# Four-axis palletizing robot arm, 800 kg

**Who needs it and why**
- Bagging, feed and brick plants stack whole layers on pallets with fork-lifts or slow gantries. They want one floor-mounted arm to serve several lines.

**Work**
- Payload: 800 kg including the gripper, at 3,000 mm from the waist axis to the flange axis
- Load: layers up to 1.2 × 1.0 m, centred under the flange and always level
- Flange height: 500 to 2,200 mm above the floor, at 1.8 m from the waist axis
- Waist and flange: at least 300° each way
- Top speeds: waist 110°/s, arm axes 60°/s, flange 90°/s
- Repeatability: within 0.5 mm
- The load stays up when power fails.

**Site**
- Indoors. Bag dust must stay out of bearings and gears.
- Concrete floor 250 mm thick; base within 1,000 × 1,000 mm
- Mass: at most 2,150 kg, for the plants' fork-lifts
- Supply: three-phase 380 V, 18 kW. The control cabinet stands apart and is a separate project.
- Gripper: flange to ISO 9409-1-160-11-M12 (eleven M12 threads and one 12 mm dowel hole on a 160 mm circle, 100 mm pilot), with air at 6 bar
- Any motor can be changed without taking the arms apart.

**Business**
- 60 robots a year
- Works cost: at most €45,000 without the cabinet
- We have CNC turning and milling, sheet-metal work, welding, painting and an assembly hall. Regular suppliers provide castings, forgings, extrusions, mouldings, gears, springs, heat treatment, drives and bearings.

---

## What 800 kg at three metres does

The payload alone tilts the base with 800 × 9.81 × 3.0 = 23.5 kN m. With the arms it is about 33 kN m.

The shoulder stands 200 mm ahead of the waist axis. A 1,250 mm lower arm leaning 65°, a level 1,490 mm forearm and 180 mm to the flange axis give 200 + 1,133 + 1,490 + 180 = 3,003 mm. In that pose the payload puts 800 × 9.81 × 1.133 = 8.9 kN m on the lower arm's drive and 800 × 9.81 × 1.49 = 11.7 kN m on the forearm's. The arms' own weight brings both to about 14 kN m.

## Keeping motors off the elbow and wrist

A forearm motor at the elbow is the simple layout. Its motor and reducer weigh about 121 kg, which adds 121 × 9.81 × 1.133 = 1.3 kN m at the shoulder, and the drive there would carry the forearm's moment as well. Both arm drives therefore sit at the shoulder, facing each other. The left one turns the lower arm. The right one turns a crank, and a link carries its motion to the forearm's tail, 475 mm behind the elbow.

A motor could also hold the wrist level. It would carry 800 × 9.81 × 0.18 = 1.4 kN m all the time and need a fifth drive. Two more parallelograms, joined by a triangle at the elbow, do it with two rods. Their worst force is about 1.5 kN m / 0.103 m = 15 kN, in the rear rod with the arm leaning 42° back.

## The price of folding

The link's lever shrinks as the parallelogram folds. At full reach it is 475 × cos 65° = 201 mm, so the link pulls 14 / 0.201 = 70 kN. Inner bosses cut the half-span of the forearm's tail pin from 66 to 38 mm, which takes about 40% off its bending.

The link has to be bowed. At the 65° fold, link and crank lie 25° apart. Where the crank's fork slot ends, 125 mm from the pin, a straight link's centre line would be only 58 mm from the crank's, inside its half-height of about 60 mm. The bow costs stress: 70 kN × 0.21 m on a section modulus of about 97 cm³, plus the direct pull, gives about 170 MPa. At the drive's peak of 17.5 kN m it grows to 170 × 17.5 / 14 = 213 MPa. The grade of ductile iron is still open: it must be chosen by a fatigue sum at the peak of the larger drive asked for below, and then proved by a fatigue test.

## Shoulder torque against the cost aim

A 5.5 kW servo gives 35 N m rated and 102 N m peak. Through 257:1 at 80% the motor could give 7.2 and 21 kN m, but the reducer limits this to 7 rated and 17.5 peak. Holding 14 kN m is twice the rating and a fifth under the peak. Larger motors and reducers would cure it; for the cost aim, the model still has one servo size for three axes and one reducer size for both shoulder drives. The robot therefore accelerates gently at full reach and closes its brakes whenever it waits.

A counterweight taking half of the lower arm's 14 kN m at 0.6 m would weigh about 1.2 t, which breaks the mass limit. Two spring balancers beside the arm pull about 3 kN each at 65°, on a lever of 315 mm. That takes 1.9 kN m off the lower arm's drive. The forearm's drive gets no such help.

## Waist and flange

A waist motor on the axis would block the cables. It stands 167.5 mm behind instead, and drives a hollow reducer through 29 and 105 teeth of module 2.5. The motor rides on the output, so the ratio is (37.3 − 1) × 105 / 29 = 131. That gives 3.7 kN m rated and 10.7 peak. A crossed roller ring, 580 × 700 × 40 mm, carries the tilt.

The turntable seats on both ring and reducer. A shim, picked from 0.7 to 1.3 mm, takes up the step between them.

The flange has a 1.8 kW servo and a 171:1 reducer, rated 780 N m. A full 1.2 × 1.0 m layer has 800 × (1.2² + 1.0²) / 12 = 163 kg m², so rated torque reaches 90°/s in about 0.33 s.

## Castings, plate and bar

At 60 a year, sand patterns are cheap to spread, and a casting brings its bosses and cable rooms with it. Welded boxes would need many fitted bosses and stress relief. Drum, turntable, turret, arms, crank, link, rods, triangle, wrist and balancer brackets are ductile iron, milled only at their seats. Nominal walls are 16 mm in the turret, 12 in the lower arm and 11 in the forearm. Such walls can't feed the heavy hubs, so those need risers or chills of their own.

The lower arm is driven by the left reducer alone, from one side. Its hub has a 44 mm left wall and a 22 mm rim, which run out into the box 540 mm above the shoulder.

The floor plate is flame-cut, 45 mm thick. Shafts and pins are turned from 42CrMo4. Flat covers are 3 mm laser-cut sheet. The waist gears are hobbed and case-hardened 16MnCr5.

The main bought parts are motors, reducers, bearings, seals, rod eyes, fan and connectors. All six link and rod eyes share one sealed 40 × 68 × 38 mm bearing. Elbow, triangle and wrist turn on taper roller pairs.

## Cables and air

Nine cables and an 8 mm air hose start at two sockets on the drum. They lie in a slack coil that is meant to take up the waist's turns, then rise through an 80 mm sleeve. The wrist's leads run inside both arms with a slack bow at the elbow. The hose passes the elbow outside, in a hanging loop.

## Assembly and service

Drum, ring, waist reducer and turntable go up first, then the turret. Crank and lower arm are joined and lowered between the cheeks, with 6 mm free on each side, and the shoulder reducers enter from outside. Forearm, link, wrist, rods and triangle follow. The balancers go on after them, held drawn out by a fixture with the arm at dead centre, 6° back.

The waist motor lifts out backward with the crank turned up. The shoulder motors pull off sideways, with the arms propped because the brakes leave with them. The wrist motor lifts upward.

## Check against the brief

The larger shoulder drives and the mechanical stops asked for below aren't in the model yet, and it can't be released without them.

**Payload and reach:** the reach is 3,003 mm, met. At 800 kg the shoulder drives stay under their peak but miss continuous holding at full reach. Motors and reducers rated for a full-reach cycle must replace them, with larger cheeks and arm hub round them and at more cost. Their size has to be worked out: at twice the rating they could add another 2 × 121 = 242 kg, and only 140 kg is still free. Heating over a cycle is to be tested.

**Height:** met. At 1.8 m the flange rises to 875 + 1,250 + 534 − 153 = 2,506 mm. It comes down to 500 mm with the lower arm 32° forward and the forearm 59° down.

**Level load:** held by the rods; accuracy under load to be tested.

**Turning:** the joints allow 360° each way on both axes, met at the flange. The stop asked for below will hold the waist to little over 300°; whether the cable coil in the base follows that far is to be tested.

**Speed:** the drives are set to 133, 70, 70 and 104°/s, met with light loads. Missed with 800 kg at full reach: lifting at 60°/s needs 14 kN m × 1.05 rad/s = 14.7 kW from a 5.5 kW motor. A quarter-turn of the waist there doesn't reach 110°/s either. Larger motors can't cure the lifting: with both arm axes at that speed, the payload alone, less the balancers' help, would draw (8.9 + 11.7 − 1.9) × 1.05 / 0.8 = 24.5 kW at 80%, more than the whole supply. May the top speeds apply to lighter loads only?

**Repeatability:** to be tested.

**Power failure:** each shoulder brake holds 72 × 257 = 18.5 kN m against 14, met at standstill. Stops from speed are to be tested.

**Dust:** plain rod eyes and bronze guides would leave the balancers open to it, so the eyes have lip seals, and a wiper ring in each barrel's foot keeps the rod clean. The arms' pivots and the grease rooms are sealed too, but the fan blows hall air through the turret, so all these are to be tested.

**Base:** the plate is 840 mm square and the sockets reach 5 mm past it, met with 155 mm left for the cable plugs. The anchors enter the floor 155 mm; their pull-out is to be tested.

**Mass:** estimated at about 2,010 kg as drawn, to be weighed. The larger shoulder drives and the stops come on top, so whether the limit holds must be worked out with them.

**Supply:** 380 V, met. The motor ratings add up to 18.3 kW, 0.3 kW over the limit, and larger shoulder motors will raise that. The controller, a separate project, must therefore cap the robot's whole draw from the mains at 18 kW and slow axes that move together. That cap isn't shown yet, so the limit stays open.

**Gripper flange and air:** the flange's threads, dowel hole and pilot are met, and so is its rim, turned to the standard's 200 mm; at 212 mm it would stand out 6 mm all round. The air ends at a port under the wrist that doesn't turn with the flange, so the gripper's own hose must follow the turns. The air flow is to be tested.

**Motor changes:** met with the arms in place: the waist motor rises 110 mm and draws back, the shoulder motors pull off sideways and the wrist motor lifts out.

**Cost:** not costed, so €45,000 isn't shown to hold; the sum must be done with the larger shoulder drives before release. The shared servos, reducers and eye bearings, the sand castings and the laser-cut covers serve it.

**Other weak spots:** the lower arm's one-sided drive, the link's stress, and the life of its bearings at 70 kN. The tilting load on the left reducer, the twist of the arm's hub and the bearings' life over a full-reach cycle must be worked out before release. Two 50 mm rubber buffers, 250 mm from the elbow, meet the fold at 71° one way, but the drive's peak would crush them with 17.5 / 0.25 = 70 kN; the other limits are in software only. Past these limits a control fault could tip or drop the load, so mechanical stops must be added at both ends of the lower arm's and crank's travel, at both folds and, as a trailing stop that allows 300° each way, at the waist, all strong enough for 800 kg at full speed. With the forearm down, the crank stands where the lower arm sweeps, so a place for that stop has still to be found, and the energy that each stop must take has to be worked out.

design.py (build123d, millimetres) builds the pieces and their assembly, and ends with product, the parts list, where each made piece names the folder of its shop programs. Its other words: bodies: what moves as one, the first standing still; joins: how the copies of a body hold; joints: a tree, each at 0 in the pose drawn; loops: pins that close a linkage; couples: gears, screws, belts and cables; springs: their two ends; cables: drawn only; order: each copy with the way it comes from, and how far; show: about six seconds of the product at work; stands: false if it is held, hung or bolted down; mounted: what a wall, door or bench holds; yearly: how many are made in a year; spec: the ratings, loads, sizes and flows of such a product; drives: what moves each axis; tools: tool points with their payload. Part 1 of 4:

FILE: design.py
"""Four-axis palletizing robot, 800 kg at 3,000 mm: waist, shoulder, crank and flange, with three parallelograms."""

import math
from dataclasses import dataclass
from functools import cache
from typing import NamedTuple

from build123d import *


# The turret and the links are drawn with X forward, Y up and Z toward the robot's right; sizes across count from its middle.

# Axes
SHOULDER = Vector(200, 875)
ARM_LENGTH, FOREARM_LENGTH, TAIL_LENGTH = 1250, 1490, 475
FLANGE_AHEAD, FLANGE_BELOW = 180, 153
FRONT_PIN, REAR_PIN = Vector(372, 284), Vector(-245, 118)  # the short sides of the two levelling parallelograms
SWING, LEAN, RISE = -17, -15, 10  # as drawn: the waist, the lower arm from upright, the forearm from level
LEAN_RANGE = (-42, 65)
RISE_ZERO, DIP_RANGE = -29, (-50, 70)  # J3 counts downward from a forearm that points 29 degrees down
TURN_RANGE = (-360, 360)
PAYLOAD = 800

# Shop sizes
DRAFT, STOCK, PRINT, LEAD_IN = 1, 3, 45, 1
FIT, SLIP, LINE_SLIP = 0.02, 0.04, 0.1  # off a bearing's journal, off a spigot, off what sits in the second of two bores in line
PRESS, BUSH_PRESS, LIGHT_PRESS, PIN_PRESS = 0.09, 0.07, 0.04, 0.025  # on a sleeve, a small bush, a bearing's cup or a solid rod, a locating pin
CASE_SLIP, SEAT_SLIP = 0.1, 0.06  # on the milled seats of what is bought to size: the shoulder reducers' cases, and the smaller pilots
RING_SLIP, FLOAT = 0.25, 0.5  # round the slewing ring, round the waist reducer, which is clocked true to that ring
CAP_GAP, RING_GAP = 0.2, 0.1  # under the rim of a cap that clamps a bearing, under the ring that clamps the slewing ring
GROUND = 0.3  # what grinding takes from a plate's seating face or a gear's bore
PITCH = {3: 0.5, 4: 0.7, 6: 1, 8: 1.25, 10: 1.5, 12: 1.75, 16: 2, 20: 2.5}
CLEARANCE = {3: 3.4, 4: 4.5, 6: 6.6, 8: 9, 10: 11, 12: 13.5, 16: 17.5, 20: 22}
COUNTERBORE = {6: 11, 8: 15, 10: 18, 12: 20, 16: 26}
DRILL_POINT = 140
SHEET = 3

# Base
PLATE_SIDE, PLATE_THICK, PLATE_CORNER = 840, 45, 12
ANCHOR_OUT, ANCHOR_ALONG, JACK_AT = 368, 232, 372
DRUM_D, DRUM_WALL, DRUM_FOOT_D, DRUM_FOOT_TOP = 748, 18, 610, 72
DRUM_SCREW_CIRCLE = 670
DRUM_FLANGE_D, DRUM_FLANGE_LOW, DRUM_TOP = 830, 268, 285
DRAIN_CIRCLE = 584
DECK_LOW, DECK_TOP = 180, 205  # the ledge that carries the waist reducer
PAD_OUT, PAD_WIDTH, PAD_LOW, PAD_TOP = 394, 204, 47, 201
DRUM_WINDOW, DRUM_COVER, DRUM_COVER_PITCH = (140, 100), (196, 148), (168, 124)
RING_THICK, RING_CIRCLE, RING_SCREWS = 20, 770, 36
DOWEL_D, DOWEL_LENGTH, DOWEL_SHANK, DOWEL_LAND = 12, 35, 18, 3

# Waist
SLEW_BORE, SLEW_RACE, SLEW_D, SLEW_WIDTH, SLEW_CIRCLE = 580, 656, 700, 40, 610
WAIST_SEAL = (640, 670, 16)
TABLE_D, TABLE_LOW, TABLE_TOP, TABLE_HUB = 728, 310, 335, (290, 388)
WAIST_CASE_D, WAIST_FLANGE_D, WAIST_FLANGE_THICK, WAIST_CASE_CIRCLE = 460, 520, 28, 490
WAIST_OUTPUT_TOP, WAIST_OUTPUT_CIRCLE, WAIST_REDUCER_LOW = 262, 340, 130
WAIST_SHIM = 1  # under the turntable's hub; it is picked in steps of 0.05 from 0.7 to 1.3, and drawn at the middle size
MODULE, GEAR_TEETH, PINION_TEETH, BACKLASH = 2.5, 105, 29, 0.15
GEAR_LOW, GEAR_WIDTH, GEAR_BORE, GEAR_CIRCLE = 278, 25, 100, 120
PINION_WIDTH, PINION_HUB_D, PINION_LENGTH = 28, 58, 47
WAIST_MOTOR_AT = -MODULE * (GEAR_TEETH + PINION_TEETH) / 2  # behind the axis, where it lifts out clear of the lower arm
SLEEVE_D, SLEEVE_BORE, SLEEVE_LENGTH, SLEEVE_COLLAR = 90, 80, 215, (96, 8)
SLEEVE_O_RING, SLEEVE_GROOVE = (86, 2.5), 3.3
WAIST_RATIO, SHOULDER_RATIO, WRIST_RATIO = 37.3, 257, 171

# Turret: outlines are corners (x, y, radius)
FOOT_TOP, FOOT_SEAT, FOOT_CIRCLE, BACK_FACING_D, BACK_FACING_AT = 365, 357, 692, 86, 375
TURRET_HALF, TURRET_WALL, WELL_HALF, CHIN_HALF = 225, 16, 152, 176
TURRET_SIDE = [(290, 345, 0), (290, 700, 0), (200, 880, 0), (-15, 880, 0), (-130, 705, 200), (-205, 545, 80), (-205, 345, 0)]
TURRET_PLAN = [(292, 150, 0), (235, 198, 120), (140, 228, 200), (-140, 228, 60), (-210, 185, 0)]
CHIN = [(312, 345, 0), (312, 620, 60), (447, 698, 90), (497, 765, 70), (497, 840, 14), (410, 846, 0), (268, 690, 0), (268, 345, 0)]
WELL = [(288, 300, 0), (288, 624, 70), (430, 718, 80), (464, 770, 0), (540, 770, 0), (540, 1170, 0), (-255, 1170, 0), (-255, 560, 0), (-188, 560, 0), (-188, 300, 0)]
MOTOR_NOTCH = 200  # in the back wall and the foot, round the waist motor
CHEEK_D, CHEEK_FACE, CHEEK_SEAT, CHEEK_CHAMFER = 468, 235, 205, 12
LUG_R, LUG_INNER, LUG_FACE = 62, 172, 250
SIDE_PAD, SIDE_PAD_OUT, SIDE_PAD_MIDDLE = (292, 208), 282, 450
SIDE_WINDOW, SIDE_COVER, SIDE_COVER_PITCH, SIDE_COVER_MIDDLE = (220, 120), (280, 176), (252, 150), 456
SIDE_POCKET, SIDE_POCKET_MIDDLE, SIDE_PAD_WALL = (242, 166), 445, 26  # cores the pad out from behind, down to the foot
FAN_PAD_OUT, FAN_MIDDLE, FAN_WINDOW, FAN_COVER, FAN_COVER_PITCH = 316, 490, (200, 164), (264, 220), (240, 196)
FAN_SIDE, FAN_DEPTH, FAN_PITCH, FAN_DUCT, FAN_FLANGE, GUARD_THICK = 120, 38, 105, 115, 5, 8
MARK_LUG = [(42, 335, 0), (176, 335, 0), (176, 356, 6), (42, 356, 6)]  # the waist is zeroed by this lug
MARK_LUG_R = 386
CLEVIS_SEAT, CLEVIS_BASE, CLEVIS_THICK, CLEVIS_PIN_HEIGHT = 1116, 124, 24, 74
CLEVIS_INNER, CLEVIS_GAP, CLEVIS_HALF, CLEVIS_R = 158, 42, 35, 32
CLEVIS_SCREWS = [(x, across) for x in (-48, 48) for across in (172, 214)]
GLANDS = {"power": (-78, 596, 25), "signal": (-130, 580, 16)}  # x, y, thread
GLAND_SIZES = {16: (19, 23, 7, 9), 25: (30, 30, 9, 14)}  # thread: across flats, height, thread's length, the seal's bore

# Shoulder reducers, cycloidal size 700
CASE_D, CASE_FLANGE_D, CASE_FLANGE_THICK, CASE_CIRCLE, CASE_SPIGOT = 346, 396, 25, 368, 4
CASE_SCREW_ANGLES = [quarter + angle for quarter in range(0, 360, 180) for angle in (15, 45, 60, 75, 105, 120, 135, 165)]
OUTPUT_D, OUTPUT_FACE, OUTPUT_CIRCLE, OUTPUT_PILOT, OUTPUT_SPIGOT, OUTPUT_HEAD = 280, 95, 230, 180, 4, 3
CRANK_BEARING = (120, 180, 25)
CRANK_BEARING_PLAY, CRANK_END_GAP = 0.2, 0.5  # along the axis, in the arm's bore and at the crank's shoulder: the reducers alone locate arm and crank
MOTOR_PLATE_THICK, MOTOR_PLATE_RIM, MOTOR_PLATE_STEP, MOTOR_PLATE_BOSS, MOTOR_PAD = 50, 20, 36, 310, 196
PLATE_HEAD_SINK, PORT_AT, PORT_D, PORT_PITCH = 9, 135, 10, 1
O_RING, MOTOR_O_RING = (318, 3.5), (125, 3.5)


class Hub(NamedTuple):
    """A circle that an outline runs round."""

    x: float
    y: float
    r: float


# Lower arm
HUB_R, ARM_WALL, ARM_EDGE = 240, 12, 12
ARM_SIDE = [Hub(0, 0, HUB_R), (140, 250, 330), (142, 940, 0), (134, 1262, 70), Hub(0, ARM_LENGTH, 98), (12, 1085, 110), (-10, 900, 400), (-10, 330, 300)]
ARM_PLAN = [(-260, 146, 0), (260, 146, 600), (480, 141, 600), (880, 141, 500), (1120, 160, 400), (1380, 160, 0)]
EAR_INNER, EAR_FACE, EAR_BOSS_D = 125, 163, 164
ARM_SLOPE_LOW, ARM_SLOPE_ANGLE, ARM_BOX_TOP = Vector(142, 925), 25, 1092
CUP_D, CUP_WALL, CUP_FLOOR = 300, 22, 62  # the recess for the J2 reducer's nose
HUB_WALL, HUB_RIM, HUB_RUN_OUT = 44, 22, 540  # the whole arm hangs on the hub's left wall and its rim, which taper into the box up to that height
CRANK_SLOT_HALF, CRANK_SLOT, CABLE_SLOT, CRANK_GATE = 40, (26, 178), (152, 220), 176  # the two slots in degrees from the arm's axis
HUB_WINDOW = [(-128, 72, 16), (-8, 72, 30), (30, 36, 30), (122, 36, 24)]
ARM_COVER_AT, ARM_COVER, ARM_COVER_PITCH, ARM_WINDOW = 660, (226, 164), (202, 140), (170, 110)
HATCH, HATCH_PITCH, HATCH_WINDOW = (124, 84), (100, 60), (74, 50)
BALANCER_PIN, BALANCER_BOSS_D, BALANCER_BOSS_FACE = Vector(96, 948), 60, 156
BUFFER_D, BUFFER_HEIGHT, BUFFER_STUD = 50, 50, 28
BUFFER_REACH, BUFFER_ACROSS, BUFFER_ANGLE = 250, 92, 71  # the forearm's tail meets them that far from the elbow, when lean and rise add up to that angle
ARM_GLAND_AT = 815

# Forearm
NOSE_R, TAIL_R, FOREARM_WALL = 60, 60, 11
KINK_TOP, KINK_LOW, BELLY, BACK = (1052, 166), (1046, 52), (150, -24), (-190, 158)
FOREARM_SIDE = [Hub(0, 0, 102), (*BELLY, 50), (*KINK_LOW, 150), Hub(FOREARM_LENGTH, 0, NOSE_R), (*KINK_TOP, 120), (*BACK, 200), (-470, 100, 70), Hub(-TAIL_LENGTH, 0, TAIL_R), (-330, BELLY[1], 200), (-125, BELLY[1], 50)]
FOREARM_PLAN = [(-560, 116, 0), (190, 116, 60), (440, 87, 60), (1580, 87, 0)]
ELBOW_FACE, NOSE_FACE, TAIL_FACE, TAIL_GAP_HALF, TAIL_GAP_END = 121, 90, 119, 66, -365
TAIL_BOSS_D = 84  # inside the fork, to shorten the pin's span
BELLY_HATCHES, NOSE_HATCH = (470, 886), 1272
ELBOW_WINDOW, NOSE_WINDOW_AT = (96, 104), 1372
HOSE_GLAND_AT, HOSE_GLAND_THREAD = -250, 16

# Crank, link, rods and triangle
CRANK_HUB_D, CRANK_CORE_D, CRANK_HALF, CRANK_FLANGE_D, CRANK_FLANGE_THICK = 168, 80, 27, 270, 32
CRANK_FORK_FACE, CRANK_GAP_HALF, CRANK_GAP_END, CRANK_BRIDGE = 70, 38, -350, 42
EYE_HALF, EYE_LIP_D = 25, 60
EYE_BEARING = (40, 68, 38)  # sealed double-row roller bearing
CIRCLIP_GROOVE, CIRCLIP_SLOT, CIRCLIP_THICK = 71, 2.65, 2.5  # DIN 472
LINK_HALF, LINK_WEB_HALF = 31, 13
LINK_SIDE = [Hub(0, 0, 54), (-70, 200, 300), (-160, 400, 300), (-158, 800, 200), (-66, 895, 40), (-52, 1020, 20), (-78, 1075, 50), Hub(0, ARM_LENGTH, 54), (-190, 1240, 150), (-268, 930, 500), (-268, 340, 350)]
LINK_POCKET = [(-100, 110, 10), (-182, 395, 200), (-182, 850, 60), (-140, 1160, 20), (-180, 1160, 20), (-246, 925, 400), (-246, 350, 300)]
LINK_BOSS = (-118, 952, 44)
ROD_HALF = 17
REAR_ROD_ACROSS, REAR_EYE_R = 300, 49
REAR_ROD_SIDE = [Hub(0, 0, REAR_EYE_R), (6, 62, 40), (-58, 170, 160), (-68, 930, 600), (8, 1185, 50), Hub(0, ARM_LENGTH, REAR_EYE_R), (-66, 1170, 200), (-130, 935, 660), (-120, 130, 220)]
UPPER_ROD_ACROSS, UPPER_EYE_R, UPPER_ROD_DEPTH, UPPER_ROD_HALF = 196, 56, 58, 20
TRIANGLE_FACES, TRIANGLE_BAR, TRIANGLE_BOSS_R, TRIANGLE_HUB_R, TRIANGLE_HUB_INNER = (226, 270), 58, 52, 68, 168

# Pivots
ELBOW_BEARING, ELBOW_SEAL = (80, 125, 58), (100, 125, 12)
WRIST_BEARING, WRIST_SEAL, WRIST_NUT = (50, 80, 40), (60, 80, 8), (50, 70, 11, 1.5)
TRIANGLE_BEARING, TRIANGLE_SEAL, TRIANGLE_NUT = (60, 95, 46), (75, 95, 10), (60, 80, 11, 2)
CUP_SHARE = 0.76  # of a bearing pair's width, taken by its outer rings
ELBOW_PAIR_AT, TRIANGLE_PAIR_AT, WRIST_PAIR_AT = 78, 206, 60
ELBOW_HEAD, ELBOW_HEAD_CIRCLE = (150, 14), 126
TRIANGLE_CAP_D, TRIANGLE_CAP_CIRCLE, TRIANGLE_CAP_RIM, TRIANGLE_CAP_DOME = 130, 113, 10, (98, 28)
WRIST_CAP_D, WRIST_CAP_CIRCLE, WRIST_CAP_HEIGHT, WRIST_HEAD_THICK = 114, 95, 20, 12
PIN_D, PIN_HEAD, PIN_HEAD_CIRCLE = 50, (92, 10), 74
STUB_FLANGE, STUB_CIRCLE, STUB_SPIGOT = (110, 16), 82, 35
WASHER_D, WASHER_THICK = 50, 10
EYE_CAP, EYE_CAP_CIRCLE = (106, 10), 88

# Wrist
WRIST_HALF, WRIST_WALL, WRIST_FACE, WRIST_BOSS_INNER = 140, 20, 146, 96
WRIST_LOW, WRIST_FLOOR, WRIST_FRONT, WRIST_TOP_R, WRIST_TUBE_R = -83, -55, 404, 60, 50
WRIST_SIDE = [Hub(0, -9, 77), (WRIST_FRONT, WRIST_LOW - STOCK, 6), (WRIST_FRONT, 290, 0), Hub(FRONT_PIN.X - 22, FRONT_PIN.Y, 50)]
WRIST_PLAN = [(-100, WRIST_HALF, 0), (WRIST_FRONT - 4, WRIST_HALF - 2, 62), (WRIST_FRONT - 1.5, 0, 0)]
WRIST_WINDOWS = [[(310, 268, 10), (184, 172, 8), (304, -8, 8)], [(146, 144, 8), (50, 74, 8), (92, -14, 8), (250, -20, 8)]]
WRIST_FRONT_WINDOW, WRIST_FRONT_WINDOW_AT = (176, 236), 91
POST, POST_LOW, POST_SEAT, POST_SCREWS = (20, 15, 272), 228, 436, (16, 46)
WRIST_CLIP, WRIST_CLIP_PAD, AIR_PORT = Vector(135, 160), (24, 3), (300, 80)
WRIST_CLIP_TURN = 60  # the leads enter the clip from below, and hang in a bow beside the motor when the forearm points down
WRIST_CASE_D, WRIST_CASE_THICK, WRIST_CASE_CIRCLE, WRIST_PILOT, WRIST_OUTPUT_D = 190, 36, 170, 146, 144  # cycloidal size 80
ADAPTER_D, ADAPTER_THICK, ADAPTER_SPIGOT = 192, 22, 6
TOOL_D, TOOL_RIM, TOOL_HUB_D, TOOL_THICK, TOOL_SCREW_CIRCLE, TOOL_REGISTER = 200, 13, 178, 33, 123, 3
TOOL_CIRCLE, TOOL_PILOT, TOOL_PILOT_DEPTH, TOOL_DOWEL = 160, 100, 8, 12  # ISO 9409-1-160-11-M12

# Balancers
BALANCER_ACROSS, BARREL_D, BARREL_BORE, BARREL_TOP, BARREL_LENGTH = 222, 112, 100, 47, 528
ROD_END_BORE, ROD_END_D, ROD_END_BALL, ROD_END_WIDTH, ROD_END_EYE, ROD_END_LENGTH, ROD_END_THREAD = 30, 70, 50.8, 37, 25, 77, (30, 2)  # the usual eye, with its stud cut down from 110
EYE_NUT = (41, ROD_END_THREAD[0], 10)  # across flats, thread, height
BARREL_THREAD, BARREL_RIM, HEAD_LENGTH, HEAD_NOSE_D, FOOT_LENGTH = (102, 2), 6, 84, 42, 28
PULL_ROD_D, PULL_ROD_BORE, PULL_ROD_LENGTH, PULL_ROD_THREAD = 45, 28, 456, (42, 2)
PISTON_D, PISTON_THICK, PISTON_HUB, PISTON_CUP_D = 98, 18, (58, 55), 46  # the hub centres the inner spring, and its cup takes the head's nose
SPANNER_CIRCLE, SPANNER_HOLE = 72, (8, 10)  # for the face spanner that draws the piston tight
GUIDE_D, GUIDE_LENGTH, GUIDE_SEAT, GUIDE_STOP = 20, 400, 44, (15, 4)  # the rod is pressed home against a shoulder of that bore and thickness
GUIDE_RING_D, GUIDE_RING_FLANGE, PISTON_BUSH_LENGTH = 53, (58, 4), 30
WIPER = (PULL_ROD_D, 55, 7)  # keeps dust out of the barrel, below the guide ring
# Both springs are of SiCr valve-spring wire, ground at the ends, shot-peened and preset, and the inner one is wound left-handed
SPRING_FREE = 520
OUTER_SPRING, INNER_SPRING = (8.5, 96, 15), (7, 76, 19)  # wire, outside diameter, active coils

# Electrics
SOCKET, SOCKET_CUT, SOCKET_PITCH, SOCKET_HEIGHT, SOCKETS_AT = (114, 43), (86, 35), (103, 32), 28, (-25, 25)
BOARD, BOARD_PITCH, BOARD_THICK, STANDOFF = (90, 60), (80, 50), 1.6, 8
BOARD_CORNER, BOARD_PLUG, BOARD_CELL = 3, (18, -16), (-26, 12)
HOLDER_PEGS, HOLDER_PEG_D = ((2.75, 5.995), (49.23, -5.995)), 2.64  # Keystone 2460, from its plus pin
CLIP_WIDTH, CLIP_BAND, CLIP_LEGS, CLIP_BORE, CLIP_SCREW_AT = 15, 2.8, 2, 20, 19
EARTH_WASHER = (6.4, 11, 0.7)


class Servo(NamedTuple):
    """Catalogue sizes of an AC servo motor with brake and encoder."""

    side: float
    flange: float
    pilot: float
    circle: float
    screw: int
    body: float
    length: float
    shaft: float
    shaft_length: float
    key: tuple
    end_screw: int


LARGE_SERVO = Servo(180, 20, 114.3, 200, 12, 222, 295, 35, 58, (10, 8, 32), 12)
SMALL_SERVO = Servo(130, 12, 110, 145, 8, 135, 180, 22, 40, (6, 6, 20), 8)


# Frames

def left(x, y, across):
    """A place on the robot's left side, with its z pointing outward."""
    return Location(Plane((x, y, -across), x_dir=(1, 0, 0), z_dir=(0, 0, -1)))


def right(x, y, across):
    return Pos(x, y, across)


def facing(x, y, angle):
    """A place in the middle plane whose z points that many degrees from forward toward up, and whose y lies across."""
    out = Vector(1, 0).rotate(Axis.Z, angle)
    return Location(Plane((x, y, 0), x_dir=out.rotate(Axis.Z, 90), z_dir=out))


def upward(x, y):
    return Location(Plane((x, y, 0), x_dir=(1, 0, 0), z_dir=(0, 1, 0)))


def circle(diameter, count, start=0):
    return at_angles(diameter, [start + 360 * k / count for k in range(count)])


def at_angles(diameter, angles):
    return [(diameter / 2 * math.cos(math.radians(a)), diameter / 2 * math.sin(math.radians(a))) for a in angles]


def corners(pitch):
    return [(x * pitch[0] / 2, y * pitch[1] / 2) for x, y in ((1, 1), (-1, 1), (-1, -1), (1, -1))]


SIDES = (left, right)
OVER = Rot(180, 0, 0)
ELBOW = SHOULDER + Vector(0, ARM_LENGTH).rotate(Axis.Z, -LEAN)
WRIST_PIVOT = ELBOW + Vector(FOREARM_LENGTH, 0).rotate(Axis.Z, RISE)
CLEVIS_PIN = Vector(SHOULDER.X, CLEVIS_SEAT + CLEVIS_PIN_HEIGHT)
BALANCER_TOP = SHOULDER + BALANCER_PIN.rotate(Axis.Z, -LEAN)
BALANCER_SPAN = (BALANCER_TOP - CLEVIS_PIN).length

TURRET = Rot(0, 0, SWING) * Location(Plane((0, 0, 0), x_dir=(0, -1, 0), z_dir=(-1, 0, 0)))
TABLE = TURRET * upward(0, 0)
ARM = TURRET * Pos(SHOULDER) * Rot(0, 0, -LEAN)
CRANK = TURRET * Pos(SHOULDER) * Rot(0, 0, RISE)
LINK = CRANK * Pos(-TAIL_LENGTH, 0) * Rot(0, 0, -RISE - LEAN)
FOREARM = TURRET * Pos(ELBOW) * Rot(0, 0, RISE)
TRIANGLE = TURRET * Pos(ELBOW)
WRIST = TURRET * Pos(WRIST_PIVOT)
REAR_ROD = TURRET * Pos(SHOULDER + REAR_PIN) * Rot(0, 0, -LEAN) * Pos(0, 0, -REAR_ROD_ACROSS)
UPPER_ROD = TRIANGLE * Pos(FRONT_PIN) * Rot(0, 0, RISE) * Pos(0, 0, -UPPER_ROD_ACROSS)


# Features

def outline(points):
    """A face round corners (x, y, radius) and hubs, taken anticlockwise."""
    count, centres = len(points), [Vector(p[0], p[1]) for p in points]
    radii = [p.r if isinstance(p, Hub) else 0 for p in points]
    ways = []
    for k in range(count):
        run = centres[(k + 1) % count] - centres[k]
        ways.append(run.normalized().rotate(Axis.Z, math.degrees(math.asin((radii[k] - radii[(k + 1) % count]) / run.length))))
    bends = []
    for k, point in enumerate(points):
        come, go = ways[k - 1], ways[k]
        turn = math.degrees(math.atan2(come.cross(go).Z, come.dot(go)))
        if radii[k]:
            bends.append([centres[k] + come.rotate(Axis.Z, turn % 360 * share - 90) * point.r for share in (0, 0.5, 1)])
        else:
            reach = point[2] * abs(math.tan(math.radians(turn / 2)))
            inward = (go - come).normalized() * point[2] * (1 / math.cos(math.radians(turn / 2)) - 1)
            bends.append([centres[k] - come * reach, centres[k] + inward, centres[k] + go * reach])
    with BuildSketch(mode=Mode.PRIVATE) as sketch:
        with BuildLine():
            for k, bend in enumerate(bends):
                Line(bends[k - 1][2], bend[0])
                if points[k][2]:
                    ThreePointArc(*bend)
        make_face()
    face = sketch.face()
    return face if face.normal_at().Z > 0 else -face


def both_sides(half):
    """The whole of a plan (along, across, radius) of which one side is given."""
    return half + [(a, -b, r) for a, b, r in reversed(half) if b]


def oblong(size, radius, x=0, y=0):
    return outline([(x + a, y + b, radius) for a, b in corners(size)])


def disc(diameter, x=0, y=0):
    return Face(Wire.make_circle(diameter / 2, Plane((x, y, 0))))


def drafted(face, half, mode=Mode.ADD):
    """A prism that tapers both ways from the mould's parting."""
    side = extrude(face, amount=half, taper=DRAFT, mode=Mode.PRIVATE)
    return add(side + side.mirror(Plane.XY), mode=mode)


def prism(face, low, high, place=Pos(), mode=Mode.ADD):
    return extrude(place * Pos(0, 0, low) * face, amount=high - low, mode=mode)


def barrel(diameter, low, high, place=Pos(), mode=Mode.ADD):
    return prism(disc(diameter), low, high, place, mode)


def boss(diameter, low, high, place=Pos()):
    """A cast boss that has its diameter at the top."""
    with Locations(place * Pos(0, 0, (low + high) / 2)):
        Cone(diameter / 2 + (high - low) * math.tan(math.radians(DRAFT)), diameter / 2, high - low)


def lathed(points, place=Pos(), mode=Mode.ADD):
    """A body of revolution through points (diameter, z)."""
    section = Face(Wire.make_polygon([(d / 2, 0, z) for d, z in points]))
    return revolve(place * section, Axis.Z.located(place), mode=mode)


def round_off(part, radius):
    """Rounds the edges of a drafted body's two sides."""
    fillet([e for e in part.edges() if min(abs(v.Z) for v in e.vertices()) > 1 and is_sharp(e, part)], radius)


def is_sharp(edge, part):
    middle = edge.position_at(0.5)
    normals = [f.normal_at(middle) for f in part.faces() if any(e.is_same(edge) for e in f.edges())]
    return len(normals) == 2 and normals[0].get_angle(normals[1]) > 40


@dataclass
class Facing:
    """A round face, milled at z = 0 of its place."""

    place: Location
    outer: float
    inner: float = 0
    stock: float = STOCK

    def cut(self):
        lathed([(self.inner, 0), (self.outer, 0), (self.outer, self.stock + 1), (self.inner, self.stock + 1)], self.place, Mode.SUBTRACT)


@dataclass
class Bore:
    """A seat that is opened from a cored or cut hole, with a lead-in."""

    place: Location
    d: float
    depth: float
    cored: float
    lead_in: float = LEAD_IN

    def cut(self):
        mouth = [(self.d, -self.lead_in), (self.d + 2 * self.lead_in, 0)] if self.lead_in else [(self.d, 0)]
        lathed([(0, 0), (0, -self.depth), (self.d, -self.depth), *mouth], self.place, Mode.SUBTRACT)


@dataclass
class Spigot:
    """A register that is left standing when the ring round it is milled away."""

    place: Location
    d: float
    height: float
    outer: float
    lead_in: float = LEAD_IN

    def cut(self):
        nose = [(self.d, -self.lead_in), (self.d - 2 * self.lead_in, 0)] if self.lead_in else [(self.d, 0)]
        lathed([(self.outer, 0), (self.outer, -self.height), (self.d, -self.height), *nose], self.place, Mode.SUBTRACT)


@dataclass
class Channel:
    """An O-ring's groove in a face."""

    place: Location
    inner: float
    width: float
    depth: float

    def cut(self):
        outer = self.inner + 2 * self.width
        lathed([(self.inner, 0), (outer, 0), (outer, -self.depth), (self.inner, -self.depth)], self.place, Mode.SUBTRACT)


@dataclass
class Groove:
    """An O-ring's groove round a turned piece, from its floor d out to outer."""

    z: float
    d: float
    width: float
    outer: float

    def cut(self):
        low, high = self.z - self.width / 2, self.z + self.width / 2
        lathed([(self.d, low), (self.outer, low), (self.outer, high), (self.d, high)], mode=Mode.SUBTRACT)


@dataclass
class Undercut:
    """What a disc cutter takes out below z = 0 of its place: a circlip's groove, or spot faces behind a flange."""

    place: Location
    d: float
    width: float
    points: tuple = ((0, 0),)

    def cut(self):
        with Locations([self.place * Pos(x, y, -self.width / 2) for x, y in self.points]):
            Cylinder(self.d / 2, self.width, mode=Mode.SUBTRACT)


@dataclass
class Holes:
    """Drilled holes. depth is the thread's in a tapped hole; sink is a counterbore's diameter and depth."""

    place: Location
    points: list
    d: float
    depth: float
    through: bool = True
    pitch: float = 0
    sink: tuple = None
    reamed: bool = False

    @property
    def drill(self):
        return round(self.d - self.pitch, 2)

    @property
    def drilled(self):
        return self.depth + (1 if self.through else 3 * self.pitch)

    def places(self, lift=0):
        return [self.place * Pos(x, y, lift) for x, y in self.points]

    def heads(self):
        return self.places(-self.sink[1] if self.sink else 0)

    def threads(self):
        ends = zip(self.places(), self.places(-self.depth))
        return [{"male": False, "d": self.d, "pitch": self.pitch, "from": tuple(a.position), "to": tuple(b.position)} for a, b in ends]

    def cut(self):
        point = self.drill / 2 / math.tan(math.radians(DRILL_POINT / 2))
        tip = [(self.d, -self.drilled), (0, -self.drilled)] if self.through else [(self.d, -self.depth), (self.drill, -self.depth), (self.drill, -self.drilled), (0, -self.drilled - point)]
        mouth = [(self.sink[0], 0), (self.sink[0], -self.sink[1]), (self.d, -self.sink[1])] if self.sink else [(self.d, 0)]
        tool = lathed(list(dict.fromkeys([(0, 0), *mouth, *tip])), mode=Mode.PRIVATE)
        add([place * tool for place in self.places()], mode=Mode.SUBTRACT)


def tapped(place, points, size, depth, through=False, pitch=None):
    return Holes(place, points, size, depth, through, pitch or PITCH[size])


def clear(place, points, size, depth, sink=0):
    return Holes(place, points, CLEARANCE[size], depth, sink=(COUNTERBORE[size], sink) if sink else None)


def ports(place, points, depth):
    return tapped(place, points, PORT_D, depth, True, PORT_PITCH)


def pin_holes(place, points, pin_length):
    """Blind, so that a pin can't work its way out."""
    return Holes(place, points, DOWEL_D, pin_length + 1, through=False, reamed=True)


def machined(blank, cuts, core=None):
    """A casting or blank, less its core and its machining."""
    with BuildPart() as part:
        add(blank)
        if core:
            add(core, mode=Mode.SUBTRACT)
        for feature in cuts:
            feature.cut()
    return part.part


# Base

ANCHORS = [p for pitch in ((2 * ANCHOR_OUT, 2 * ANCHOR_ALONG), (2 * ANCHOR_ALONG, 2 * ANCHOR_OUT)) for p in corners(pitch)]
ANCHOR_HOLES = clear(Pos(0, 0, PLATE_THICK), ANCHORS, 20, PLATE_THICK)
JACK_HOLES = tapped(Pos(0, 0, PLATE_THICK), corners((2 * JACK_AT, 2 * JACK_AT)), 20, PLATE_THICK, True)
DRUM_DOWEL_ANGLE, TABLE_DOWEL_ANGLE = 45, 108
DRUM_SCREWS, DRUM_DOWELS = circle(DRUM_SCREW_CIRCLE, 16, 11.25), circle(DRUM_SCREW_CIRCLE, 2, DRUM_DOWEL_ANGLE)
PLATE_SCREW_HOLES = clear(OVER, DRUM_SCREWS, 16, PLATE_THICK, sink=18)
PLATE_DOWEL_HOLES = pin_holes(Pos(0, 0, PLATE_THICK), DRUM_DOWELS, DOWEL_SHANK)
EARTH_HOLES = tapped(Pos(0, 0, PLATE_THICK), [(90, 265)], 6, 12)
FLOOR_PLATE_CUTS = [ANCHOR_HOLES, JACK_HOLES, PLATE_DOWEL_HOLES, EARTH_HOLES, PLATE_SCREW_HOLES]


def make_floor_plate():
    with BuildPart() as plate:
        prism(oblong((PLATE_SIDE, PLATE_SIDE), PLATE_CORNER), 0, PLATE_THICK)
    return machined(plate.part, FLOOR_PLATE_CUTS)


DRUM_PADS = [Rot(0, 0, turn) * Pos(0, -PAD_OUT, (PAD_LOW + PAD_TOP) / 2) * Rot(90, 0, 0) for turn in (0, 90, 270, 180)]  # front, left, right, back
DRUM_COVER_HOLES = [tapped(pad, corners(DRUM_COVER_PITCH), 8, 16) for pad in DRUM_PADS]
WAIST_CASE_SCREWS, RING_POINTS = circle(WAIST_CASE_CIRCLE, 24), circle(RING_CIRCLE, RING_SCREWS, 5)
DRUM_UNDERSIDE, DRUM_FACE = Pos(0, 0, PLATE_THICK) * OVER, Pos(0, 0, DRUM_TOP - RING_GAP)
DRAIN_HOLES = ports(Pos(0, 0, DECK_LOW) * OVER, circle(DRAIN_CIRCLE, 6), DECK_TOP - STOCK - DECK_LOW)
DRUM_CUTS = [
    Facing(DRUM_UNDERSIDE, DRUM_D + 4, DRUM_FOOT_D - 4),
    tapped(DRUM_UNDERSIDE, DRUM_SCREWS, 16, DRUM_FOOT_TOP - PLATE_THICK, True),
    pin_holes(DRUM_UNDERSIDE, [(x, -y) for x, y in DRUM_DOWELS], DOWEL_LENGTH - DOWEL_SHANK),
    Facing(DRUM_FACE, DRUM_FLANGE_D + 4, SLEW_D - 10),
    Bore(DRUM_FACE, SLEW_D + RING_SLIP, SLEW_WIDTH - RING_GAP, SLEW_RACE + 10),
    Facing(Pos(0, 0, DECK_TOP), WAIST_FLANGE_D + 14, WAIST_CASE_D - 10),
    Bore(Pos(0, 0, DECK_TOP), WAIST_CASE_D + FLOAT, DECK_TOP - DECK_LOW + 1, WAIST_CASE_D - 2 * STOCK),
    tapped(Pos(0, 0, DECK_TOP), WAIST_CASE_SCREWS, 12, DECK_TOP - DECK_LOW, True),
    tapped(DRUM_FACE, RING_POINTS, 10, DRUM_TOP - DRUM_FLANGE_LOW, True),
]


@cache
def drum_skin():
    with BuildPart() as skin:
        extrude(Pos(0, 0, DRUM_FLANGE_LOW) * OVER * disc(DRUM_D), amount=DRUM_FLANGE_LOW - PLATE_THICK + STOCK, taper=DRAFT)
        extrude(Pos(0, 0, DRUM_FLANGE_LOW) * disc(DRUM_FLANGE_D), amount=DRUM_TOP + STOCK - DRUM_FLANGE_LOW, taper=DRAFT)
        for pad in DRUM_PADS:
            prism(oblong((PAD_WIDTH, PAD_TOP - PAD_LOW), 8), -45, 0, pad)
    return skin.part


@cache
def drum_core():
    inside, seat = DRUM_D - 2 * DRUM_WALL - 4, DRUM_TOP - SLEW_WIDTH + STOCK
    with BuildPart() as core:
        lathed([(0, PLATE_THICK - PRINT), (DRUM_FOOT_D, PLATE_THICK - PRINT), (DRUM_FOOT_D, DRUM_FOOT_TOP), (inside - 12, DRUM_FOOT_TOP), (inside, DRUM_FOOT_TOP + 6),
                (inside, DECK_LOW - 6), (inside - 12, DECK_LOW), (WAIST_CASE_D - 2 * STOCK, DECK_LOW), (WAIST_CASE_D - 2 * STOCK, DECK_TOP + STOCK),
                (WAIST_FLANGE_D + 4, DECK_TOP + STOCK), (WAIST_FLANGE_D + 16, DECK_TOP - 3), (SLEW_RACE + 6, DECK_TOP - 3), (SLEW_RACE + 18, DECK_TOP + 3), (SLEW_RACE + 18, seat),
                (SLEW_D - 2 * STOCK, seat), (SLEW_D - 2 * STOCK, DRUM_TOP + PRINT), (0, DRUM_TOP + PRINT)])
        for pad in DRUM_PADS:
            prism(oblong(DRUM_WINDOW, 12), -60, 1, pad)
    return core.part


def make_drum():
    return machined(drum_skin(), [*DRUM_CUTS, *DRUM_COVER_HOLES, DRAIN_HOLES], drum_core())


RING_HOLES = clear(Pos(0, 0, RING_THICK), RING_POINTS, 10, RING_THICK, sink=11)
FLANGE_RING_CUTS = [Bore(Pos(0, 0, RING_THICK), WAIST_SEAL[1], RING_THICK + 0.5, WAIST_SEAL[1] - 2 * STOCK), RING_HOLES]


def make_flange_ring():
    """Clamps the slewing ring and carries the waist's seal."""
    with BuildPart() as ring:
        barrel(DRUM_FLANGE_D, 0, RING_THICK)
    return machined(ring.part, FLANGE_RING_CUTS)


# Turntable

SLEW_SCREWS, FOOT_SCREWS = circle(SLEW_CIRCLE, 24, 7.5), circle(FOOT_CIRCLE, 10, 18)
WAIST_OUTPUT_SCREWS = at_angles(WAIST_OUTPUT_CIRCLE, range(-135, 150, 30))
TABLE_FACE, WAIST_MOTOR = Pos(0, 0, TABLE_TOP), Pos(WAIST_MOTOR_AT, 0, TABLE_TOP)
SKIRT_END, SKIRT_BORE, TABLE_HUB_END = DRUM_TOP - 8, SLEW_BORE - 28, WAIST_OUTPUT_TOP + WAIST_SHIM
TABLE_SLEW_HOLES = clear(TABLE_FACE, SLEW_SCREWS, 12, TABLE_TOP - DRUM_TOP, sink=13)
TABLE_OUTPUT_HOLES = clear(TABLE_FACE, WAIST_OUTPUT_SCREWS, 16, TABLE_TOP - TABLE_HUB_END, sink=17)
TABLE_PORT = ports(TABLE_FACE, [(115, 0)], TABLE_TOP - TABLE_LOW)
TABLE_CLIP_HOLES = tapped(TABLE_FACE, [(-60, 126), (-60, -126)], 6, 14)
TABLE_DOWELS = circle(FOOT_CIRCLE, 2, TABLE_DOWEL_ANGLE)
TURNTABLE_CUTS = [
    Facing(Pos(0, 0, SKIRT_END) * OVER, WAIST_SEAL[0] + 12, SKIRT_BORE - 4),
    Spigot(Pos(0, 0, SKIRT_END) * OVER, SLEW_BORE - RING_SLIP, DRUM_TOP - SKIRT_END, WAIST_SEAL[0] + 12),
    Spigot(Pos(0, 0, DRUM_TOP) * OVER, WAIST_SEAL[0], TABLE_LOW - DRUM_TOP - 1, WAIST_SEAL[0] + 12),
    Facing(Pos(0, 0, TABLE_HUB_END) * OVER, TABLE_HUB[1] + 6, TABLE_HUB[0] - 6),
    Facing(TABLE_FACE, TABLE_D + 4),
    Bore(TABLE_FACE, SLEEVE_D, TABLE_TOP - TABLE_LOW + 1, SLEEVE_D - 2 * STOCK),
    Bore(WAIST_MOTOR, LARGE_SERVO.pilot + SEAT_SLIP, TABLE_TOP - TABLE_LOW + 1, LARGE_SERVO.pilot - 2 * STOCK),
    TABLE_SLEW_HOLES,
    TABLE_OUTPUT_HOLES,
    tapped(TABLE_FACE, FOOT_SCREWS, 16, TABLE_TOP - TABLE_LOW, True),
    tapped(WAIST_MOTOR, circle(LARGE_SERVO.circle, 4, 45), 12, TABLE_TOP - TABLE_LOW, True),
    pin_holes(TABLE_FACE, TABLE_DOWELS, DOWEL_SHANK),
    TABLE_PORT,
    TABLE_CLIP_HOLES,
]


@cache
def turntable_skin():
    hub_end = TABLE_HUB_END - STOCK
    with BuildPart() as skin:
        extrude(Pos(0, 0, TABLE_LOW) * disc(TABLE_D), amount=TABLE_TOP + STOCK - TABLE_LOW, taper=DRAFT)
        lathed([(SKIRT_BORE - 2, TABLE_LOW), (SKIRT_BORE, SKIRT_END - STOCK), (WAIST_SEAL[0] + 6, SKIRT_END - STOCK), (WAIST_SEAL[0] + 8, TABLE_LOW)])
        lathed([(TABLE_HUB[0] - 3, TABLE_LOW), (TABLE_HUB[0], hub_end), (TABLE_HUB[1], hub_end), (TABLE_HUB[1] + 3, TABLE_LOW)])
        lathed([(0, TABLE_LOW), (LARGE_SERVO.pilot + 8, TABLE_LOW), (LARGE_SERVO.pilot + 12, hub_end), (0, hub_end)], Pos(WAIST_MOTOR_AT, 0), Mode.SUBTRACT)
    return skin.part


@cache
def turntable_core():
    with BuildPart() as core:
        barrel(SLEEVE_D - 2 * STOCK, TABLE_LOW - 25, TABLE_TOP + 25)
        barrel(LARGE_SERVO.pilot - 2 * STOCK, TABLE_LOW - 25, TABLE_TOP + 25, Pos(WAIST_MOTOR_AT, 0))
    return core.part


def make_turntable():
    return machined(turntable_skin(), TURNTABLE_CUTS, turntable_core())


SHIM_HOLES = clear(Pos(0, 0, WAIST_SHIM), WAIST_OUTPUT_SCREWS, 16, WAIST_SHIM)


def make_waist_shim():
    """Lets the turntable seat on the slewing ring and on the reducer's output at once."""
    with BuildPart() as shim:
        barrel(TABLE_HUB[1], 0, WAIST_SHIM)
        barrel(TABLE_HUB[0], 0, WAIST_SHIM, mode=Mode.SUBTRACT)
    return machined(shim.part, [SHIM_HOLES])


# Turret

LUG_PIN = SHOULDER + REAR_PIN
FOOT_UNDERSIDE = upward(0, TABLE_TOP) * OVER
FAN_PAD = facing(FAN_PAD_OUT, FAN_MIDDLE, 0) * Rot(0, 0, 90)
SIDE_PADS = [side(0, SIDE_COVER_MIDDLE, SIDE_PAD_OUT) for side in SIDES]
FAN_COVER_SCREWS = [(x * FAN_COVER_PITCH[0] / 2, y * FAN_COVER_PITCH[1] / 2) for x in (-1, 0, 1) for y in (-1, 0, 1) if x or y]
FAN_COVER_HOLES = tapped(FAN_PAD, FAN_COVER_SCREWS, 6, 14)
SIDE_COVER_HOLES = [tapped(pad, corners(SIDE_COVER_PITCH), 8, 16) for pad in SIDE_PADS]
GLAND_HOLES = {name: [tapped(side(x, y, TURRET_HALF), [(0, 0)], thread, TURRET_WALL, True, 1.5) for side in SIDES] for name, (x, y, thread) in GLANDS.items()}
CASE_SCREWS, STUB_SCREWS = at_angles(CASE_CIRCLE, CASE_SCREW_ANGLES), circle(STUB_CIRCLE, 6)
REDUCER_SEATS = [side(SHOULDER.X, SHOULDER.Y, CHEEK_SEAT) for side in SIDES]
LUG_SEAT = left(LUG_PIN.X, LUG_PIN.Y, LUG_FACE)
CLEVIS_PADS = [upward(SHOULDER.X, CLEVIS_SEAT) * Pos(0, way * (WELL_HALF + CHEEK_FACE) / 2) for way in (1, -1)]
TURRET_CUTS = [
    Facing(FOOT_UNDERSIDE, TABLE_D + 4, 370),
    Undercut(upward(0, FOOT_SEAT) * OVER, BACK_FACING_D, 12, circle(2 * BACK_FACING_AT, 10, 18)),
    clear(FOOT_UNDERSIDE, FOOT_SCREWS, 16, FOOT_SEAT - TABLE_TOP),
    pin_holes(FOOT_UNDERSIDE, [(x, -y) for x, y in TABLE_DOWELS], DOWEL_LENGTH - DOWEL_SHANK),
    *[cut for seat in REDUCER_SEATS for cut in (
        Facing(seat, CASE_FLANGE_D - 5, CASE_D - 12),
        Bore(seat * Pos(0, 0, CHEEK_FACE - CHEEK_SEAT), CASE_FLANGE_D + 2, CHEEK_FACE - CHEEK_SEAT, CASE_FLANGE_D - 5, 0),
        Bore(seat, CASE_D + CASE_SLIP, 24, CASE_D - 2 * STOCK),
        tapped(seat, CASE_SCREWS, 12, 30))],
    Facing(LUG_SEAT, 2 * LUG_R + 4),
    Bore(LUG_SEAT, PIN_D, STUB_SPIGOT + 3, PIN_D - 2 * STOCK),
    tapped(LUG_SEAT, STUB_SCREWS, 10, 20),
    *[Facing(pad, CLEVIS_BASE + 36, 0, STOCK + 2) for pad in CLEVIS_PADS],
    tapped(upward(SHOULDER.X, CLEVIS_SEAT), [(x, way * across) for way in (1, -1) for x, across in CLEVIS_SCREWS], 12, 22),
]
TURRET_JIG_HOLES = [FAN_COVER_HOLES, *SIDE_COVER_HOLES, *GLAND_HOLES["power"], *GLAND_HOLES["signal"]]


@cache
def turret_skin():
    with BuildPart() as foot:
        drafted(oblong((900, FOOT_TOP - TABLE_TOP + 60), 0, 0, (FOOT_TOP + TABLE_TOP) / 2 - 30), TABLE_D / 2 + 5)
        barrel(TABLE_D, TABLE_TOP - STOCK, FOOT_TOP + 5, upward(0, 0), Mode.INTERSECT)
    with BuildPart() as mark:
        prism(outline(MARK_LUG), -MARK_LUG_R, -TURRET_HALF)
        barrel(2 * MARK_LUG_R, 0, FOOT_TOP, upward(0, 0), Mode.INTERSECT)
    with BuildPart() as box:
        drafted(outline(TURRET_SIDE), TURRET_HALF)
        prism(outline(both_sides(TURRET_PLAN)[::-1]), 0, 1000, upward(0, 0), Mode.INTERSECT)
    with BuildPart() as chin:
        drafted(outline(CHIN), CHIN_HALF)
    with BuildPart() as cheeks:
        rim, edge = CHEEK_D - 2 * CHEEK_FACE * math.tan(math.radians(DRAFT)), CHEEK_FACE - CHEEK_CHAMFER
        cheek = [(rim, edge), (rim - 2 * CHEEK_CHAMFER, CHEEK_FACE), (0, CHEEK_FACE)]
        lathed([*[(d, -z) for d, z in reversed(cheek)], (CHEEK_D, 0), *cheek], Pos(SHOULDER))
    with BuildPart() as skin:
        add([foot.part, mark.part, box.part, chin.part, cheeks.part])
        lug = outline([(-128, 700, 0), (60, 700, 0), (90, 1068, 0), Hub(LUG_PIN.X, LUG_PIN.Y, LUG_R + 6)])
        extrude(-lug, amount=TURRET_HALF - 3, taper=DRAFT)
        boss(2 * LUG_R, 0, LUG_FACE + STOCK, left(LUG_PIN.X, LUG_PIN.Y, 0))
        drafted(oblong(SIDE_PAD, 10, 0, SIDE_PAD_MIDDLE), SIDE_PAD_OUT)
        drafted(oblong((CLEVIS_BASE + 8, 60), 4, SHOULDER.X, CLEVIS_SEAT - 24), CHEEK_FACE - 4)
        prism(oblong((FAN_COVER[0] + 6, FAN_COVER[1] + 6), 8), -15, 0, FAN_PAD)
    return skin.part


@cache
def turret_core():
    with BuildPart() as trays:
        side = offset(outline([(x, y - 60 * (y < 400), r) for x, y, r in TURRET_SIDE]), -TURRET_WALL - 3, kind=Kind.INTERSECTION, mode=Mode.PRIVATE)
        prism(side.face(), TURRET_WALL - TURRET_HALF, TURRET_HALF - TURRET_WALL)
        plan = offset(outline(both_sides(TURRET_PLAN)[::-1]), -TURRET_WALL, kind=Kind.INTERSECTION, mode=Mode.PRIVATE)
        prism(plan.face(), TABLE_TOP - PRINT + 10, 1000, upward(0, 0), Mode.INTERSECT)
        barrel(CHEEK_D - 16, -300, 300, Pos(SHOULDER), Mode.SUBTRACT)
    with BuildPart() as core:
        prism(outline(WELL), -WELL_HALF, WELL_HALF)
        add(trays.part)
        prism(oblong((MOTOR_NOTCH, MOTOR_NOTCH), 15, WAIST_MOTOR_AT), WELL[0][1], TABLE_TOP + LARGE_SERVO.length, upward(0, 0))
        for seat in REDUCER_SEATS:
            lathed([(0, -60), (CASE_D + 30, -60), (CASE_D + 2, -40), (CASE_D + 2, -23), (CASE_D - 2 * STOCK, -21), (CASE_D - 2 * STOCK, STOCK),
                    (CASE_FLANGE_D - 4, STOCK), (CASE_FLANGE_D - 4, 30 + PRINT), (0, 30 + PRINT)], seat)
        barrel(PIN_D - 2 * STOCK, WELL_HALF - 1, LUG_FACE + PRINT, left(LUG_PIN.X, LUG_PIN.Y, 0))
        prism(outline([(-140, 880, 0), (-34, 880, 0), (-18, 960, 0), (35, 1050, 0), (35, 1100, 0), (-140, 1100, 0)]), -LUG_INNER, 1 - WELL_HALF)
        prism(oblong(FAN_WINDOW, 14), -40, PRINT, FAN_PAD)
        for pad in SIDE_PADS:
            prism(oblong(SIDE_WINDOW, 14), -90, PRINT, pad)
            prism(oblong(SIDE_POCKET, 14, 0, (SIDE_POCKET_MIDDLE - SIDE_COVER_MIDDLE) * Plane(pad).y_dir.Y), -90, -SIDE_PAD_WALL, pad)
    return core.part


def make_turret():
    return machined(turret_skin(), TURRET_CUTS + TURRET_JIG_HOLES, turret_core())


# Lower arm: its Y runs from the shoulder to the elbow

ALONG_ARM = Location(Plane((0, 0, 0), x_dir=(0, 1, 0), z_dir=(1, 0, 0)))
HUB_INNER = ARM_PLAN[0][1] - HUB_WALL
OUTPUT_SCREWS = circle(OUTPUT_CIRCLE, 12, 15)
ARM_COVER_SEAT = facing(139, ARM_COVER_AT, 0)
ARM_HATCH_SEAT = facing(ARM_SLOPE_LOW.X, ARM_SLOPE_LOW.Y, ARM_SLOPE_ANGLE) * Pos(122, 0) * Rot(0, 0, 90)
ARM_COVER_HOLES = tapped(ARM_COVER_SEAT, corners(ARM_COVER_PITCH), 6, ARM_WALL + 1, True)
ARM_HATCH_HOLES = tapped(ARM_HATCH_SEAT, corners(HATCH_PITCH), 6, ARM_WALL + 1, True)
BUFFER_FOOT = Vector(0, ARM_LENGTH) + Vector(-BUFFER_REACH, BELLY[1] - BUFFER_HEIGHT).rotate(Axis.Z, BUFFER_ANGLE)
BUFFER_SEAT, ARM_GLAND_SEAT = facing(BUFFER_FOOT.X, BUFFER_FOOT.Y, BUFFER_ANGLE + 90), facing(-15, ARM_GLAND_AT, 180)
BUFFER_HOLES = tapped(BUFFER_SEAT, [(0, -BUFFER_ACROSS), (0, BUFFER_ACROSS)], 10, BUFFER_STUD + 2, True)
EAR_SEATS = [side(0, ARM_LENGTH, EAR_FACE) for side in SIDES]
BALANCER_SEATS = [side(BALANCER_PIN.X, BALANCER_PIN.Y, BALANCER_BOSS_FACE) for side in SIDES]
ELBOW_HEAD_SCREWS = circle(ELBOW_HEAD_CIRCLE, 6)
LOWER_ARM_CUTS = [
    Facing(left(0, 0, OUTPUT_FACE), CUP_D - 8, OUTPUT_PILOT - 30),
    Bore(left(0, 0, OUTPUT_FACE), OUTPUT_PILOT + SEAT_SLIP, OUTPUT_SPIGOT + CRANK_BEARING[2] + CRANK_BEARING_PLAY, OUTPUT_PILOT - 16),
    tapped(left(0, 0, OUTPUT_FACE), OUTPUT_SCREWS, 16, OUTPUT_FACE - CUP_FLOOR, True),
    *[cut for seat in EAR_SEATS for cut in (Facing(seat, EAR_BOSS_D + 6, 80), Bore(seat, ELBOW_SEAL[0], EAR_FACE - EAR_INNER + 1, ELBOW_SEAL[0] - 2 * STOCK))],
    tapped(EAR_SEATS[1], ELBOW_HEAD_SCREWS, 10, 20),
    *[cut for seat in BALANCER_SEATS for cut in (Facing(seat, BALANCER_BOSS_D + 6), Bore(seat, ROD_END_BORE, 42, 0))],
]
ARM_CLIP_HOLES = tapped(facing(4, ARM_COVER_AT, 0), [(0, CLIP_SCREW_AT)], 6, 14, True)
LOWER_ARM_JIG_HOLES = [ARM_COVER_HOLES, ARM_HATCH_HOLES, BUFFER_HOLES, ARM_CLIP_HOLES, tapped(ARM_GLAND_SEAT, [(0, 0)], HOSE_GLAND_THREAD, 19, True, 1.5)]


def sector(angles, radius):
    """A fan about the shoulder; its angles count from the arm's axis toward the back."""
    steps = [angles[0] + (angles[1] - angles[0]) * k / 4 for k in range(5)]
    return outline([(0, 0, 0), *[(x, y, 0) for x, y in at_angles(2 * radius, [90 + a for a in steps])]])

@cache
def lower_arm_skin():
    with BuildPart() as skin:
        drafted(outline(ARM_SIDE), EAR_FACE + 10)
        prism(outline(both_sides(ARM_PLAN)[::-1]), -300, 300, ALONG_ARM, Mode.INTERSECT)
        round_off(skin.part, ARM_EDGE)
        for seat in EAR_SEATS:
            boss(EAR_BOSS_D, -20, STOCK, seat)
        for seat in BALANCER_SEATS:
            boss(BALANCER_BOSS_D, -30, STOCK, seat)
        prism(oblong((BUFFER_D + 10, 240), 10), -26, 0, BUFFER_SEAT)
        prism(oblong((40, 40), 10), -10, 0, ARM_GLAND_SEAT)
    return skin.part


@cache
def lower_arm_core():
    slope_top = ARM_SLOPE_LOW + Vector(0, (ARM_BOX_TOP - ARM_SLOPE_LOW.Y) / math.cos(math.radians(ARM_SLOPE_ANGLE))).rotate(Axis.Z, ARM_SLOPE_ANGLE)
    slope_start = ARM_SLOPE_LOW - (slope_top - ARM_SLOPE_LOW) * 0.4
    fork = outline([(slope_start.X, slope_start.Y, 0), (slope_start.X, 1390, 0), (-140, 1390, 0), (-140, ARM_BOX_TOP - 40, 0), (-20, ARM_BOX_TOP - 40, 0), (25, ARM_BOX_TOP, 20), (slope_top.X, slope_top.Y, 8)])
    hub, front, *box, back = ARM_SIDE
    extra = HUB_RIM - ARM_WALL
    side = [hub._replace(r=HUB_R - extra), (front[0] - extra, *front[1:]), (front[0], HUB_RUN_OUT, 0), *box, (back[0], HUB_RUN_OUT, 0), (back[0] + extra, *back[1:])]
    hub_wall = [(-300, -EAR_FACE, 0), (HUB_RUN_OUT, -EAR_FACE, 0), (HUB_RUN_OUT, ARM_WALL - ARM_PLAN[2][1], 0), (HUB_R, -HUB_INNER, 300), (-300, -HUB_INNER, 0)]
    with BuildPart() as room:
        prism(offset(outline(side), -ARM_WALL - 2, mode=Mode.PRIVATE).face(), -EAR_FACE, EAR_FACE)
        plan = [(along, min(across, 146) - ARM_WALL - 1, r) for along, across, r in ARM_PLAN[:3]] + [(ARM_BOX_TOP, ARM_PLAN[3][1] - ARM_WALL - 1, 0)]
        prism(outline(both_sides(plan)[::-1]), -300, 300, ALONG_ARM, Mode.INTERSECT)
        prism(offset(fork, ARM_WALL, mode=Mode.PRIVATE).face(), -EAR_FACE, EAR_FACE, mode=Mode.SUBTRACT)
        prism(outline(both_sides(HUB_WINDOW)[::-1]), CUP_D / 2, HUB_R + 30, ALONG_ARM)
        prism(outline(hub_wall), -300, 300, ALONG_ARM, Mode.SUBTRACT)
        barrel(CUP_D + 2 * CUP_WALL, CUP_FLOOR, EAR_FACE, left(0, 0, 0), Mode.SUBTRACT)
        for seat in BALANCER_SEATS:
            barrel(BALANCER_BOSS_D, -40, 0, seat, Mode.SUBTRACT)
    with BuildPart() as core:
        add(room.part)
        prism(fork, -EAR_INNER, EAR_INNER)
        barrel(ELBOW_SEAL[0] - 2 * STOCK, -EAR_FACE - PRINT, EAR_FACE + PRINT, Pos(0, ARM_LENGTH))
        seat, top = OUTPUT_FACE - OUTPUT_SPIGOT - CRANK_BEARING[2] + STOCK, EAR_FACE + PRINT
        lathed([(0, 0), (OUTPUT_PILOT - 14, 0), (OUTPUT_PILOT - 14, seat), (OUTPUT_PILOT - 2 * STOCK, seat), (OUTPUT_PILOT - 2 * STOCK, OUTPUT_FACE + STOCK),
                (CUP_D - 6, OUTPUT_FACE + STOCK), (CUP_D, OUTPUT_FACE + STOCK + 3), (CUP_D + 4, top), (0, top)], left(0, 0, 0))
        barrel(CUP_D, 0, top)
        prism(oblong((HUB_R + 30, CRANK_GATE), 0, -HUB_R / 2 - 15), 0, top, Rot(0, 0, RISE + LEAN))
        prism(sector(CRANK_SLOT, HUB_R + 70), -CRANK_SLOT_HALF, CRANK_SLOT_HALF)
        prism(oblong((2 * CRANK_SLOT_HALF, 2 * CRANK_SLOT_HALF), CRANK_SLOT_HALF - 4), CUP_D / 2, HUB_R + 70, facing(0, 0, 90 + CRANK_SLOT[0]))  # the slot's rounded upper end
        prism(sector(CABLE_SLOT, HUB_R + 30) - disc(CUP_D + 2 * CUP_WALL + 20), -HUB_INNER, EAR_INNER)
        prism(outline([(-4, 1030, 0), (50, 1030, 0), (50, 1120, 0), (-4, 1120, 0)]), -40, 40)  # the harness leaves here
        prism(oblong((ARM_COVER[0] + 4, ARM_COVER[1] + 4), 8), 0, PRINT, ARM_COVER_SEAT)
        prism(oblong(ARM_WINDOW, 14), -30, 1, ARM_COVER_SEAT)
        prism(oblong(HATCH_WINDOW, 12), -30, 1, ARM_HATCH_SEAT)
    return core.part


def make_lower_arm():
    return machined(lower_arm_skin(), LOWER_ARM_CUTS + LOWER_ARM_JIG_HOLES, lower_arm_core())


# Crank and drive link

PIN_HEAD_SCREWS = circle(PIN_HEAD_CIRCLE, 6, 30)
CRANK_NOSE_END = OUTPUT_FACE - OUTPUT_SPIGOT - CRANK_END_GAP
CRANK_SHOULDER = CRANK_NOSE_END - CRANK_BEARING[2]
CRANK_BEARING_SEAT = left(0, 0, OUTPUT_FACE - OUTPUT_SPIGOT - CRANK_BEARING[2] / 2)
CRANK_FORK_SEATS = [side(-TAIL_LENGTH, 0, CRANK_FORK_FACE) for side in SIDES]
CRANK_CUTS = [
    Facing(right(0, 0, OUTPUT_FACE), CRANK_FLANGE_D + 6, CRANK_CORE_D - 6),
    Bore(right(0, 0, OUTPUT_FACE), OUTPUT_PILOT + SEAT_SLIP, OUTPUT_SPIGOT + 1, CRANK_CORE_D - 6),
    tapped(right(0, 0, OUTPUT_FACE), OUTPUT_SCREWS, 16, CRANK_FLANGE_THICK, True),
    Facing(left(0, 0, CRANK_NOSE_END), CRANK_HUB_D, CRANK_CORE_D - 6),
    Spigot(left(0, 0, CRANK_NOSE_END), CRANK_BEARING[0], CRANK_NOSE_END - CRANK_SHOULDER, CRANK_HUB_D),
    Facing(CRANK_FORK_SEATS[0], 2 * TAIL_R + 4),
    *[Bore(seat, PIN_D, CRANK_FORK_FACE - CRANK_GAP_HALF + 1, PIN_D - 2 * STOCK) for seat in CRANK_FORK_SEATS],
    tapped(CRANK_FORK_SEATS[0], PIN_HEAD_SCREWS, 6, 14),
]
